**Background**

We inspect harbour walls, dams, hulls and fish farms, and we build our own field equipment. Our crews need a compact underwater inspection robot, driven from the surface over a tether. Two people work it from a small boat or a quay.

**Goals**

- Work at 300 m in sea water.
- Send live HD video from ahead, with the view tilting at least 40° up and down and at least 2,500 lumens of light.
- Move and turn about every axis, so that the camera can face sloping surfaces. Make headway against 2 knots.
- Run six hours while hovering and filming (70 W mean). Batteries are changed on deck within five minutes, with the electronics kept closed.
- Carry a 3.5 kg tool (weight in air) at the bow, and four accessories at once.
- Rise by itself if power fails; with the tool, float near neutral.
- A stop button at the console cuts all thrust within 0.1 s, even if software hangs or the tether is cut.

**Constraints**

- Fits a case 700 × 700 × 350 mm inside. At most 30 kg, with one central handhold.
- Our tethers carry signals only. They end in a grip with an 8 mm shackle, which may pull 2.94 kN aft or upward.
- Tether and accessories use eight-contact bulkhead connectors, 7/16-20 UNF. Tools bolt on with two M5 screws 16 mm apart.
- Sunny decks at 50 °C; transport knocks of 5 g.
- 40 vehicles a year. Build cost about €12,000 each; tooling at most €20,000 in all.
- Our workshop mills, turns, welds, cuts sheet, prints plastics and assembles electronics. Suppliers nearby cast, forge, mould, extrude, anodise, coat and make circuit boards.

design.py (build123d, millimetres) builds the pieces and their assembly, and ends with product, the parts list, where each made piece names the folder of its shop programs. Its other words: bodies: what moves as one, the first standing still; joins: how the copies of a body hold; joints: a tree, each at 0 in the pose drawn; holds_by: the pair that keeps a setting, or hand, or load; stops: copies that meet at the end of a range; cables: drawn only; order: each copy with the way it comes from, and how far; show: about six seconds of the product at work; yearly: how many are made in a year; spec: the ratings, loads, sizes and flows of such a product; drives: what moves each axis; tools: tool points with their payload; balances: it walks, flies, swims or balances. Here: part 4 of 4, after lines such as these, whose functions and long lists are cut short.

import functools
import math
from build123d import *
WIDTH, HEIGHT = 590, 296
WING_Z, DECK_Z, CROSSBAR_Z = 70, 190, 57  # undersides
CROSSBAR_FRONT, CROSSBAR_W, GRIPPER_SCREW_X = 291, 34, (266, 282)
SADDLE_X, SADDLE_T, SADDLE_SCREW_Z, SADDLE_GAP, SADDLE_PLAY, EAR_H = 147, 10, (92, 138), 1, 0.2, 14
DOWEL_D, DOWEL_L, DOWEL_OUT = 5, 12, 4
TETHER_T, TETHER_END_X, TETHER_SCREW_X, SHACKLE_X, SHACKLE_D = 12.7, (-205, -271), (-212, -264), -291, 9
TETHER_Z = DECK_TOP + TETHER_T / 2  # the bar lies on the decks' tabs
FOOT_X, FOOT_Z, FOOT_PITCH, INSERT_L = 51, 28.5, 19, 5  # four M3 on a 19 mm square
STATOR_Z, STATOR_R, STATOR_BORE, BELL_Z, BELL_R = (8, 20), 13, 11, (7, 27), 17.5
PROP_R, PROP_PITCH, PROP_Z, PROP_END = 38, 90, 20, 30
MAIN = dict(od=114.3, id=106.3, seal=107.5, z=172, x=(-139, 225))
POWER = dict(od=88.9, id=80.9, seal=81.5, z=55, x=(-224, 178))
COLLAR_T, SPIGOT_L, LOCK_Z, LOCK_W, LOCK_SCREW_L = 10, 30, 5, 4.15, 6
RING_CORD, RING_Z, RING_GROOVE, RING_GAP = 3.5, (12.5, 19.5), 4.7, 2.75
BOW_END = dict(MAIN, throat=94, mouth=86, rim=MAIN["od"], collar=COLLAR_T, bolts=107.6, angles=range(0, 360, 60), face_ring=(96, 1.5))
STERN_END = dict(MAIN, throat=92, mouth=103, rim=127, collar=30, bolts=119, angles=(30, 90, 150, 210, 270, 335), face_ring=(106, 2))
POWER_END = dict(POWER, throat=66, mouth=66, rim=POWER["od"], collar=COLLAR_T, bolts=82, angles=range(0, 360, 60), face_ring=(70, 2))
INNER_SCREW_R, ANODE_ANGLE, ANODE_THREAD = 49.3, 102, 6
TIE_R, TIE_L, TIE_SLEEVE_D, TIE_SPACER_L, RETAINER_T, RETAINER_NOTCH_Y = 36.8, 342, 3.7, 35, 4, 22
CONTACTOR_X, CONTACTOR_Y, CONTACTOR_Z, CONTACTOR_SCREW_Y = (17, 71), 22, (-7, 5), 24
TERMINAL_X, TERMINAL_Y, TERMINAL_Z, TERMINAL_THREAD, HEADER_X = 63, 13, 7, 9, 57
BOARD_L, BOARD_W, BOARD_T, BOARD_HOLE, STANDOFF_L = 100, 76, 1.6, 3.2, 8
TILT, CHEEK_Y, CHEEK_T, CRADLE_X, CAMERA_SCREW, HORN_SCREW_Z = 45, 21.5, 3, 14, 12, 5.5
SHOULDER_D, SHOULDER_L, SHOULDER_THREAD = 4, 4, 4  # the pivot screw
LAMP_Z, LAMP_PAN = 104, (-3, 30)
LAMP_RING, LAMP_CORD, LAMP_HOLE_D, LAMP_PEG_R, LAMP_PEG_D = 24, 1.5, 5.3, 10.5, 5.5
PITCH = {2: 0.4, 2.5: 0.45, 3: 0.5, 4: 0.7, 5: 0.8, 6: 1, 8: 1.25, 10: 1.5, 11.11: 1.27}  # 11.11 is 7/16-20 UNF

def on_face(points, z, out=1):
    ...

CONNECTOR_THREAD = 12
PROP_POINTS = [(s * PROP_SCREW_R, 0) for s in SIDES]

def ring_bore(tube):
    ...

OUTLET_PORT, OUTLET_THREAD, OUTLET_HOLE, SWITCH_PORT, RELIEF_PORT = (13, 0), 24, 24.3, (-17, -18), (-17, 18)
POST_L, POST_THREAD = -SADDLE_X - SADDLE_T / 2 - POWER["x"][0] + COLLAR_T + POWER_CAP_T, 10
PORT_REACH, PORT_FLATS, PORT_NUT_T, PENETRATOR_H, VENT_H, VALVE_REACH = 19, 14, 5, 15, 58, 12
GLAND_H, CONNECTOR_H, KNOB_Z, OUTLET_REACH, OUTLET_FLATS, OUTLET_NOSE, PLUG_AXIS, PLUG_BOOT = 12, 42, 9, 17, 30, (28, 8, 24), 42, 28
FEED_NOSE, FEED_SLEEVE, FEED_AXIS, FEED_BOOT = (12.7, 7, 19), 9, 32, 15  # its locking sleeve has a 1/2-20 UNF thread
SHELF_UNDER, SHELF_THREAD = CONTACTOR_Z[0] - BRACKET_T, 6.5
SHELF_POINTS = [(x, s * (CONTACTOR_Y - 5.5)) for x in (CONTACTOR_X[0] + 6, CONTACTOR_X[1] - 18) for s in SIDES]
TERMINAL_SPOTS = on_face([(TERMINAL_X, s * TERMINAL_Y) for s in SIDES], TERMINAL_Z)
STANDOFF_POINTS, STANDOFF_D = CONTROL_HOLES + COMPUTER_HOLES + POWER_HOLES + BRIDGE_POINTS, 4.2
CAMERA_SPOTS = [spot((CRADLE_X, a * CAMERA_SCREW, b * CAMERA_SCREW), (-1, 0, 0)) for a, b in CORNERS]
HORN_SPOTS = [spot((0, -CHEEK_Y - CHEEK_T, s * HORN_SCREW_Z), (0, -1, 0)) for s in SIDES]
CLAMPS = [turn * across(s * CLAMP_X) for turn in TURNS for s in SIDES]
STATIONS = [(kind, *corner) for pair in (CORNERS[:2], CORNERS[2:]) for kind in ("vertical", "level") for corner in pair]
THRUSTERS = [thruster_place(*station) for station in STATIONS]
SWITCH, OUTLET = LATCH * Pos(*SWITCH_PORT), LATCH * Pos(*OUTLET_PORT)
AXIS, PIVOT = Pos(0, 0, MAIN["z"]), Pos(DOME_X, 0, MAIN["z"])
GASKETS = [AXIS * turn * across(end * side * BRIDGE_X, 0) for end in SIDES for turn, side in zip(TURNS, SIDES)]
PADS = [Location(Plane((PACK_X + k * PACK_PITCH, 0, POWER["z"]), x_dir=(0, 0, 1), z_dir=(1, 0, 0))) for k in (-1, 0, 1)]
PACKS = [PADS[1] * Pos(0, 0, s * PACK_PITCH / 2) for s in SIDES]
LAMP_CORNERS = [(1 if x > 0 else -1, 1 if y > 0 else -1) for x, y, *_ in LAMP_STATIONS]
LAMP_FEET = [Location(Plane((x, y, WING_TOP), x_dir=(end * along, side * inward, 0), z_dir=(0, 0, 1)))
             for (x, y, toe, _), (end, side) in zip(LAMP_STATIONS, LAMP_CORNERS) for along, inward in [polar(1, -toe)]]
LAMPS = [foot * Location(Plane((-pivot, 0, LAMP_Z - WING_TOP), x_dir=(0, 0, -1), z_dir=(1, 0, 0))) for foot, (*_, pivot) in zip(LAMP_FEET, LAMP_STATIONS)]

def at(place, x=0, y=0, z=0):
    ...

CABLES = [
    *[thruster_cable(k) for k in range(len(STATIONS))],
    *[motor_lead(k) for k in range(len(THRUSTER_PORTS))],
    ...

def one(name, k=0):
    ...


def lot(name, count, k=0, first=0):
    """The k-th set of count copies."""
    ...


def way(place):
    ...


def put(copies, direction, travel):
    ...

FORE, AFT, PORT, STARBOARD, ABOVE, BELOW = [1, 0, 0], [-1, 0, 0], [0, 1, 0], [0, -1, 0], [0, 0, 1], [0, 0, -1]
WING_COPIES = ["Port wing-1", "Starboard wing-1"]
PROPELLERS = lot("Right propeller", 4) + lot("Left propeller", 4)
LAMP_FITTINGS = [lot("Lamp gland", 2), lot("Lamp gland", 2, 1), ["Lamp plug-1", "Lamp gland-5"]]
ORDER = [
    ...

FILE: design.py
    put(lot("Side float", 2), ABOVE, 80), put("Centre float-1", ABOVE, 80), put(lot("Float washer", 10), ABOVE, 20),
    put(lot("Side float screw", 4) + lot("Float screw", 4), ABOVE, 60), put(lot("Long float screw", 2), ABOVE, 80), put("Handle-1", ABOVE, 30), put(lot("Handle screw", 2), ABOVE, 50),
    put("@power housing", AFT, 510), put("Thumb screw-1", AFT, 20), put("Power plug-1", AFT, 20),
]


# Pieces

def made(folder, material, finish):
    return {"folder": folder, "material": material, "finish": finish}


def stainless(size):
    return {"bought": size, "material": "stainless steel 316", "finish": "stainless steel"}


def seal(bore, cord):
    return {"bought": f"ORING {bore:g}x{cord:g}", "material": "rubber NBR", "finish": "black rubber"}


def unit(name, material, finish, grams, threads=()):
    return {"bought": name, "material": material, "finish": finish, "grams": grams, **({"threads": list(threads)} if threads else {})}


def thread(size, place, depth, male=False, pitch=None, skip=0):
    return {"male": male, "d": size, "pitch": pitch or PITCH[size], "from": list(at(place, z=-skip)), "to": list(at(place, z=-depth))}


def sealed_fitting(name, finish, grams, size=10, reach=PORT_REACH):
    return unit(name, "aluminium 6061-T6", finish, grams, [thread(size, Pos(), reach, True)])


BLACK = "#1e1e21 anodised aluminium"
FRAME, PRINTED, ANODISED = ("HDPE", "black plastic"), ("PA12", "black plastic"), ("aluminium 6061-T6", BLACK)
SERVO = "micro servo 5 V 0.3 N m, metal gears, potentiometer feedback"
ROTARY_SWITCH = "sealed rotary switch 24 V 5 A with detent, M10 with O-ring"
MOTOR = "flooded brushless outer-rotor motor 2612, 14.8 V 17 A peak, 3000 rpm, sensorless, potted"
AXES = [f"{kind} propeller {'bow' if end > 0 else 'stern'} {'port' if side > 0 else 'starboard'}" for kind, end, side in STATIONS]
PANS = [f"lamp pan {k + 1}" for k in range(len(LAMPS))]


def spin(vertical, level):
    return {axis: 360 * (vertical if station[0] == "vertical" else level * station[1]) * (1 if k < 4 else -1) for k, (axis, station) in enumerate(zip(AXES, STATIONS))}


product = {
    "name": "Compact inspection ROV, tethered underwater robot with eight thrusters",
    "yearly": 40,
    "balances": True,  # it swims
    "pieces": {
        "Port upright": made("port_upright", *FRAME),
        "Starboard upright": made("starboard_upright", *FRAME),
        "Crossbar": made("crossbar", *FRAME),
        "Saddle": made("saddle", *ANODISED),
        "Main strap": made("main_strap", *ANODISED),
        "Power guide": made("power_guide", *FRAME),
        "Rib": made("rib", *FRAME),
        "Port wing": made("port_wing", *FRAME),
        "Starboard wing": made("starboard_wing", *FRAME),
        "Deck": made("deck", *FRAME),
        "Rim": made("rim", *FRAME),
        "Level mount": made("level_mount", *FRAME),
        "Rail clamp": made("rail_clamp", *FRAME),
        "Tether bar": made("tether_bar", *ANODISED),
        "Spine": made("spine", *ANODISED),
        "Trim rail": made("trim_rail", *FRAME),
        "Trim weight": made("trim_weight", "stainless steel 316", "blackened steel"),
        "Rail bumper": made("rail_bumper", "acetal (POM)", "black plastic"),
        "Vertical bracket": made("vertical_bracket", "stainless steel 316", "stainless steel"),
        "Centre float": made("centre_float", "foam", "#ecd000 paint"),
        "Side float": made("side_float", "foam", "#f5781c paint"),
        "Duct": made("duct", "PC", "black plastic"),
        "Duct lip": made("duct_lip", *PRINTED),
        "Stator base": made("stator_base", *PRINTED),
        "Nose cone": made("nose_cone", *PRINTED),
        "Right propeller": made("right_propeller", "PA12", "#1c4596 plastic"),
        "Left propeller": made("left_propeller", "PA12", "#1c4596 plastic"),
        "Propeller shaft": made("propeller_shaft", "stainless steel 316", "stainless steel"),
        "Shaft collar": made("shaft_collar", "stainless steel 316", "stainless steel"),
        "Main tube": made("main_tube", *ANODISED),
        "Bow flange": made("bow_flange", *ANODISED),
        "Stern flange": made("stern_flange", *ANODISED),
        "Main cap": made("main_cap", *ANODISED),
        "Dome ring": made("dome_ring", *ANODISED),
        "Power tube": made("power_tube", *ANODISED),
        "Power flange": made("power_flange", *ANODISED),
        "Power front cap": made("power_front_cap", *ANODISED),
        "Power rear cap": made("power_rear_cap", *ANODISED),
        "Latch plate": made("latch_plate", *ANODISED),
        "Pack retainer": made("pack_retainer", *PRINTED),
        "Contactor shelf": made("contactor_shelf", "aluminium 5052-H32", "aluminium"),
        "Junction box": made("junction_box", "acetal (POM)", "black plastic"),
        "Junction lid": made("junction_lid", "acetal (POM)", "black plastic"),
        "Heat bridge": made("heat_bridge", "aluminium 6061-T6", "aluminium"),
        "Battery pad": made("battery_pad", "foam", "black foam"),
        "Tray": made("tray", "aluminium 5052-H32", "aluminium"),
        "Tray ring": made("tray_ring", *PRINTED),
        "Control board": made("control_board", "FR4", "green"),
        "Power board": made("power_board", "FR4", "green"),
        "Camera mount": made("camera_mount", "PA12", "#d8262c plastic"),
        "Camera cradle": made("camera_cradle", "PA12", "#d8262c plastic"),
        "Lamp body": made("lamp_body", *ANODISED),
        "Lamp window": made("lamp_window", "acrylic", "clear"),
        "Lamp foot": made("lamp_foot", *PRINTED),

        "Thruster stator": unit(MOTOR, "copper", "dark green plastic", 42),
        "Thruster rotor": unit(MOTOR, "stainless steel 430", "dark grey paint", 52, [thread(3, p, 4) for p in on_face(PROP_POINTS, BELL_Z[1])]),
        "Sleeve bearing": unit("flanged plastic sleeve bearing 5 x 7 x 5, water-lubricated", "acetal (POM)", "grey plastic", 0.3),
        "Foot insert": {"bought": f"INSERT M3x{INSERT_L}"},
        "Dome": unit("acrylic camera dome 95 x 4, 300 m", "acrylic", "clear", 77),
        "Handle": unit("bridge handle, 100 mm centres", "PA6-GF30", "black plastic", 85),
        "Penetrator": sealed_fitting("potted cable penetrator M10 with O-ring", BLACK, 8),
        "Penetrator nut": unit("bulkhead nut M10, 14 across flats", "aluminium 6061-T6", BLACK, 1.3, [thread(10, Pos(0, 0, PORT_NUT_T), PORT_NUT_T)]),
        "Vent plug": sealed_fitting("vent and vacuum test plug M10 with O-rings and long neck", BLACK, 19),
        "Depth sensor": sealed_fitting("pressure and temperature sensor 30 bar, I2C, 5 V, M10 with O-ring", "#b02424 anodised aluminium", 14),
        "Relief valve": sealed_fitting("pressure relief valve M10 with O-rings, opens outward at 0.5 bar, takes the vacuum test adapter", BLACK, 12, reach=VALVE_REACH),
        "Main switch": sealed_fitting(ROTARY_SWITCH, "#24509c anodised aluminium", 11, reach=VALVE_REACH),
        "Switch knob": unit(ROTARY_SWITCH, "aluminium 6061-T6", "#24509c anodised aluminium", 5),
        "Power socket": unit("keyed underwater bulkhead socket, 2 contacts of 160 A and 8 of 15 A, M24 x 1.5, with O-ring and moulded leads", "aluminium 6061-T6", BLACK, 70,
                             [thread(OUTLET_THREAD, Pos(), OUTLET_REACH, True, 1.5), thread(OUTLET_NOSE[0], Pos(0, 0, OUTLET_NOSE[2]), 13, True, 1.5)]),
        "Power socket nut": unit("bulkhead nut M24 x 1.5, 30 across flats", "aluminium 6061-T6", BLACK, 4.5, [thread(OUTLET_THREAD, Pos(0, 0, PORT_NUT_T), PORT_NUT_T, pitch=1.5)]),
        "Power plug": unit("keyed underwater right-angle plug, 2 contacts of 160 A and 8 of 15 A, with locking sleeve", "PA6-GF30", "black plastic", 95, [thread(OUTLET_NOSE[0], Pos(0, 0, OUTLET_NOSE[2]), 12, pitch=1.5)]),
        "Latch post, thread lock": unit(f"hexagon spacer M6 x {POST_L:g}, male and female, A4", "stainless steel 316", "stainless steel", 61, [thread(6, Pos(), SADDLE_T, True), thread(6, Pos(0, 0, POST_L), POST_THREAD + 2)]),
        "Thumb screw": unit("knurled thumb screw DIN 464 M6 x 16, A4", "stainless steel 316", "stainless steel", 29, [thread(6, Pos(), 16, True)]),
        "Anode": unit("zinc pencil anode 12 x 27 with M6 stud", "zinc", "zinc", 24, [thread(6, Pos(), ANODE_THREAD, True)]),
        "Heat gasket": unit("graphite-over-foam thermal gasket 19 x 3, 5 W/mK, self-adhesive", "foam", "dark grey foam", 2),
        "Tether connector": unit("underwater bulkhead connector, 8 contacts, 7/16-20 UNF, with O-ring and locking sleeve", "rubber CR", "black rubber", 55, [thread(11.11, Pos(), CONNECTOR_THREAD, True)]),
        "Accessory connector": unit("underwater bulkhead connector, 8 contacts, 7/16-20 UNF, with O-ring and dummy plug", "rubber CR", "black rubber", 55, [thread(11.11, Pos(), CONNECTOR_THREAD, True)]),
        "Feed socket": unit("keyed underwater bulkhead socket, 8 contacts of 5 A, 7/16-20 UNF, with O-ring", "rubber CR", "black rubber", 30,
                            [thread(11.11, Pos(), CONNECTOR_THREAD, True), thread(FEED_NOSE[0], Pos(0, 0, FEED_NOSE[2]), FEED_SLEEVE + 1, True, PITCH[11.11])]),
        "Feed plug": unit("keyed underwater right-angle plug, 8 contacts of 5 A, with locking sleeve", "rubber CR", "black rubber", 20, [thread(FEED_NOSE[0], Pos(0, 0, FEED_NOSE[2]), FEED_SLEEVE, pitch=PITCH[11.11])]),
        "Junction seal": unit("O-ring 133 x 2", "rubber NBR", "black rubber", 1.7),
        "Test plug": sealed_fitting("blank penetrator M8 with O-ring", "#1596c8 anodised aluminium", 5, 8, 8),
        "Payload socket": unit("underwater in-line connector, 8 contacts, with dummy plug and clip", "PA6-GF30", "black plastic", 14),
        "Lamp gland": sealed_fitting("compression cable gland M8 with O-ring, 300 m", "#9fb4dc anodised aluminium", 5, 8, 8),
        "Lamp plug": sealed_fitting("blank penetrator M8 with O-ring", "#1596c8 anodised aluminium", 5, 8, 8),
        "LED module": unit("LED lamp module 1500 lm, 14.8 V 15 W, with dimming driver, thermal fold-back at 65 C and reflector", "aluminium 6061-T6", "chrome", 9),
        "Battery pack": unit("lithium-ion battery pack 14.8 V 15 Ah, 70 A peak, with protection circuit, 80 A fuse, thermistor and keyed socket", "PVC", "blue plastic", 1080),
        "Pack plug": unit("keyed battery plug XT90, 2 contacts of 90 A and 2 for signals", "PA6", "yellow plastic", 9),
        "Main lug": unit("tinned copper ring lug 16 mm2, M5", "copper", "tin", 5),
        "Tie rod spacer": unit(f"round spacer 3.2 x 6 x {TIE_SPACER_L}", "aluminium 6061-T6", "aluminium", 1.9),
        "Tie rod sleeve": unit("insulating sleeving 3 x 0.3", "PVC", "black plastic", 1.3),
        "Battery contactor": unit("solid-state battery contactor 14.8 V 200 A with 150 A fuse, leads for two packs, M5 terminals, enable input, current monitor and 15 A fused auxiliary output",
                                  "PBT-GF30 V0", "black plastic", 110, [*[thread(5, p, TERMINAL_THREAD) for p in TERMINAL_SPOTS], *[thread(3, p, SHELF_THREAD) for p in on_face(SHELF_POINTS, CONTACTOR_Z[0], -1)]]),
        "Speed controller": unit("brushless motor driver (ESC) 7 to 26 V 30 A, reversible", "aluminium 6061-T6", "blue plastic", 16),
        "Video computer": unit("single-board video computer 5 V 4 W, Ethernet", "FR4", "green plastic", 50),
        "Tether modem": unit("two-wire Ethernet tether modem 7 to 28 V 2 W", "ABS", "grey plastic", 40),
        "Heading sensor": unit("attitude and heading sensor (IMU and compass) 5 V, USB", "ABS", "orange plastic", 9),
        "Leak probe": unit("water leak sensor probe, self-adhesive", "ABS", "yellow plastic", 1),
        "Camera": unit("1080p autofocus camera module, 1/3 inch CMOS, 5 V", "ABS", "black plastic", 24, [thread(2, p * Pos(0, 0, -CHEEK_T), 5) for p in CAMERA_SPOTS]),
        "Tilt servo": unit(SERVO, "ABS", "#28328c plastic", 13),
        "Tilt servo output": unit(SERVO, "aluminium 6061-T6", "aluminium", 2, [thread(2, p * Pos(0, 0, -CHEEK_T), 3.5) for p in HORN_SPOTS]),
        "Pivot insert": {"bought": f"INSERT M3x{INSERT_L}"},
        "Pivot screw, thread lock": unit("socket shoulder screw 4 x 4, M3, A4", "stainless steel 316", "stainless steel", 1.2, [thread(3, Pos(), SHOULDER_THREAD, True)]),
        "Window screw": unit("socket shoulder screw 3 x 4, M2, A4", "stainless steel 316", "blackened steel", 0.6, [thread(2, Pos(), 4, True)]),
        "Standoff": {"bought": f"STANDOFF M3x{STANDOFF_L}"},
        "Main tube seal": seal(ring_bore(MAIN), RING_CORD),
        "Power tube seal": seal(ring_bore(POWER), RING_CORD),
        "Dome seal": seal(*BOW_END["face_ring"]),
        "Main cap seal": seal(*STERN_END["face_ring"]),
        "Power face seal": seal(*POWER_END["face_ring"]),
        "Lamp seal": seal(LAMP_RING, LAMP_CORD),
        "Arm screw": unit("countersunk thread-forming screw for plastics 2.5 x 10 A4", "stainless steel 316", "stainless steel", 0.5, [thread(2.5, Pos(), 10, True, -1.1, 1.55)]),
        "Lamp washer": unit("large washer ISO 7093 M5 A4", "stainless steel 316", "stainless steel", 1.5),
        **{name: stainless(size) for size, names in {
            "ISO10642 M5x25": ["Cross member screw", "Rib root screw", "Wing root screw", "Deck root screw", "Clamp root screw", "Weight screw"],
            "ISO10642 M5x20": ["Rib arm screw", "Spine screw"],
            "ISO10642 M4x16": ["Rim screw"],
            "ISO7380 M5x30": ["Lamp screw, thread lock", "Payload screw"], "ISO7380 M3x16": ["Lid screw"], "ISO7380 M3x8": ["Vertical foot screw"], "ISO7380 M3x6": ["Propeller screw, thread lock"],
            "ISO4762 M6x30": ["Handle screw"], "ISO4762 M6x20": ["Bumper screw"],
            "ISO4762 M5x70": ["Long float screw"], "ISO4762 M5x60": ["Junction screw, thread lock"], "ISO4762 M5x45": ["Float screw"], "ISO4762 M5x40": ["Side float screw"],
            "ISO4762 M5x25": ["Strap screw", "Guide screw, thread lock"],
            "ISO4762 M5x16": ["Mount screw"], "ISO4762 M5x14": ["Bracket screw"], "ISO4762 M5x10": ["Terminal screw"], "ISO4762 M4x25": ["Pinch screw"],
            "ISO4762 M3x20": ["Latch plate screw"], "ISO4762 M3x16": ["Level foot screw", "Main cap screw"], "ISO4762 M3x14": ["Dome screw", "Power cap screw", "Bridge screw"],
            "ISO4762 M3x10": ["Tray ring screw"], "ISO4762 M3x8": ["Board screw", "Shelf screw", "Contactor screw"], "ISO4762 M2x6": ["Cradle screw"],
            f"ISO4026 M4x{LOCK_SCREW_L}": ["Flange lock screw"], "ISO4026 M3x3": ["Collar screw, thread lock"],
            f"ROD M3x{TIE_L}": ["Tie rod, thread lock"], f"ISO2338 {DOWEL_D}x{DOWEL_L}": ["Saddle dowel"], "ISO10511 M3": ["Tie nut"],
            "TAPPING 2.9x13": ["Nose screw"], "TAPPING 2.9x9.5": ["Tray screw"], "TAPPING 2.2x6.5": ["Servo screw"],
            "ISO7040 M5": ["Payload nut"], "ISO10511 M4": ["Pinch nut"], "ISO7089 M5": ["Float washer", "Mount washer", "Bracket washer", "Guide washer", "Junction washer", "Terminal washer"], "ISO7089 M6": ["Bumper washer"],
        }.items() for name in names},
    },
    "bodies": {
        "frame": ["Port upright-1"],
        **{f"propeller {k + 1}": [PROPELLERS[k], *[one(name, k) for name in ("Thruster rotor", "Propeller shaft", "Shaft collar", "Collar screw, thread lock")], *lot("Propeller screw, thread lock", 2, k)] for k in range(len(STATIONS))},
        "knob": ["Switch knob-1"],
        "camera": ["Camera cradle-1", "Camera-1", "Tilt servo output-1", *lot("Cradle screw", 6)],
        **{f"lamp {k + 1}": [*[one(name, k) for name in ("Lamp body", "LED module", "Lamp seal", "Lamp window", "Lamp foot", "Lamp washer", "Lamp screw, thread lock")], *lot("Window screw", 3, k), *LAMP_FITTINGS[k]] for k in range(len(LAMPS))},
    },
    "joins": [
        *[[one("Thruster stator", k), one("Stator base", k), "glue"] for k in range(len(STATIONS))],
        *[[one("Duct lip", k), one("Duct", k), "glue"] for k in range(len(STATIONS))],  # epoxy
        *[[one("Propeller shaft", k), one("Thruster rotor", k), "glue"] for k in range(len(STATIONS))],  # anaerobic retaining compound
        *[[copy, one("Stator base", k), "press"] for k in range(len(STATIONS)) for copy in lot("Sleeve bearing", 2, k)],
        *[[copy, one("Duct", k), "press"] for k in range(len(STATIONS)) for copy in lot("Foot insert", 4, k)],  # knurled and set with heat
        *[[copy, "Tray-1", "press"] for copy in lot("Standoff", len(STANDOFF_POINTS))],  # self-clinching
        *[[copy, "Tray-1", "glue"] for copy in (*lot("Speed controller", 8), "Tether modem-1", "Heading sensor-1")],  # double-sided thermal tape, which peels off for exchange
        *[[one("LED module", k), one("Lamp body", k), "glue"] for k in range(len(LAMPS))],  # thermal adhesive
        *[[one("Rail clamp", k), one("Trim rail", k // 2), "clamp"] for k in range(len(CLAMPS))],
        ["Main strap-1", "Main tube-1", "clamp"], ["Main strap-2", "Stern flange-1", "clamp"], ["Saddle dowel-1", "Saddle-2", "press"],
        *[[one("Pack plug", k), one("Battery pack", k), "press"] for k in range(len(PACKS))],  # its sprung contacts grip
        *[[one("Heat gasket", k), one("Heat bridge", k // 2), "glue"] for k in range(len(GASKETS))],  # self-adhesive
        *[[one("Battery pad", k), one("Battery pack", k < 2), "glue"] for k in range(len(PADS))],  # self-adhesive
        ["Leak probe-1", "Tray ring-1", "glue"], ["Leak probe-2", "Power rear cap-1", "glue"],  # self-adhesive
        ["Pivot insert-1", "Camera mount-1", "press"],  # set with heat
    ],
    "joints": [
        *[{"name": axis, "type": "hinge", "on": "frame", "moves": f"propeller {k + 1}", "at": list(at(THRUSTERS[k], z=PROP_Z)), "axis": way(THRUSTERS[k])} for k, axis in enumerate(AXES)],
        {"name": "main switch", "type": "hinge", "on": "frame", "moves": "knob", "at": list(SWITCH.position), "axis": AFT, "range": [0, 90], "holds_by": ["Switch knob-1", "Main switch-1"]},
        {"name": "camera tilt", "type": "hinge", "on": "frame", "moves": "camera", "at": list(PIVOT.position), "axis": [0, -1, 0], "range": [-TILT, TILT]},
        *[{"name": pan, "type": "hinge", "on": "frame", "moves": f"lamp {k + 1}", "at": list(LAMP_FEET[k].position), "axis": [0, 0, end * side], "range": list(LAMP_PAN),
           "holds_by": [one("Lamp foot", k), WING_COPIES[side < 0]]} for k, (pan, (end, side)) in enumerate(zip(PANS, LAMP_CORNERS))],
    ],
    "stops": [{"joint": pan, "at": angle, "between": [one("Lamp foot", k), WING_COPIES[LAMP_CORNERS[k][1] < 0]]} for k, pan in enumerate(PANS) for angle in LAMP_PAN],
    "drives": [  # the propellers are on the rotors, with no gearing
        *[{"joint": axis, "by": [one("Thruster stator", k), one("Thruster rotor", k)], "rated": 0.3, "peak": 0.5, "speed": 18000} for k, axis in enumerate(AXES)],
        {"joint": "camera tilt", "by": ["Tilt servo-1", "Tilt servo output-1"], "rated": 0.1, "peak": 0.3, "speed": 60},
    ],
    "tools": [{"on": "Crossbar-1", "at": [sum(GRIPPER_SCREW_X) / 2, 0, CROSSBAR_Z], "payload_kg": 3.5}],  # taken as in air, 2.2 kg in water: about that of the four bow trim weights
    "cables": CABLES,
    "order": ORDER,
    "show": [
        {"move": {"main switch": 90}, "seconds": 0.4},
        {"move": spin(3, 0), "seconds": 1.1, "steady": True},
        {"light": True, "seconds": 0.3},
        {"move": {**spin(4, 3), "camera tilt": -TILT}, "seconds": 1.5, "steady": True},
        {"move": {**spin(5, 6), "camera tilt": TILT, **{pan: 20 for pan in PANS}}, "seconds": 1.8, "steady": True},
        {"move": {**spin(2, 7), "camera tilt": 0, **{pan: 0 for pan in PANS}}, "seconds": 1.3, "steady": True},
    ],
    "spec": {
        "size": [600, WIDTH, HEIGHT], "grams": 23500, "depth_m": 300, "volts": 14.8, "ip": 68, "use": "outdoor, sea water",
        "watts": 70, "run_hours": 6,  # mean draw while it hovers and films with its lamps dimmed; all eight at their peak take 2 kW
        "loads": [{"on": "Tether bar-1", "newtons": 2940, "way": AFT, "at": [SHACKLE_X - SHACKLE_D / 2, 0, TETHER_Z]},
                  {"on": "Handle-1", "newtons": 270, "way": ABOVE, "at": [0, 0, HEIGHT - 10]}],
    },
}
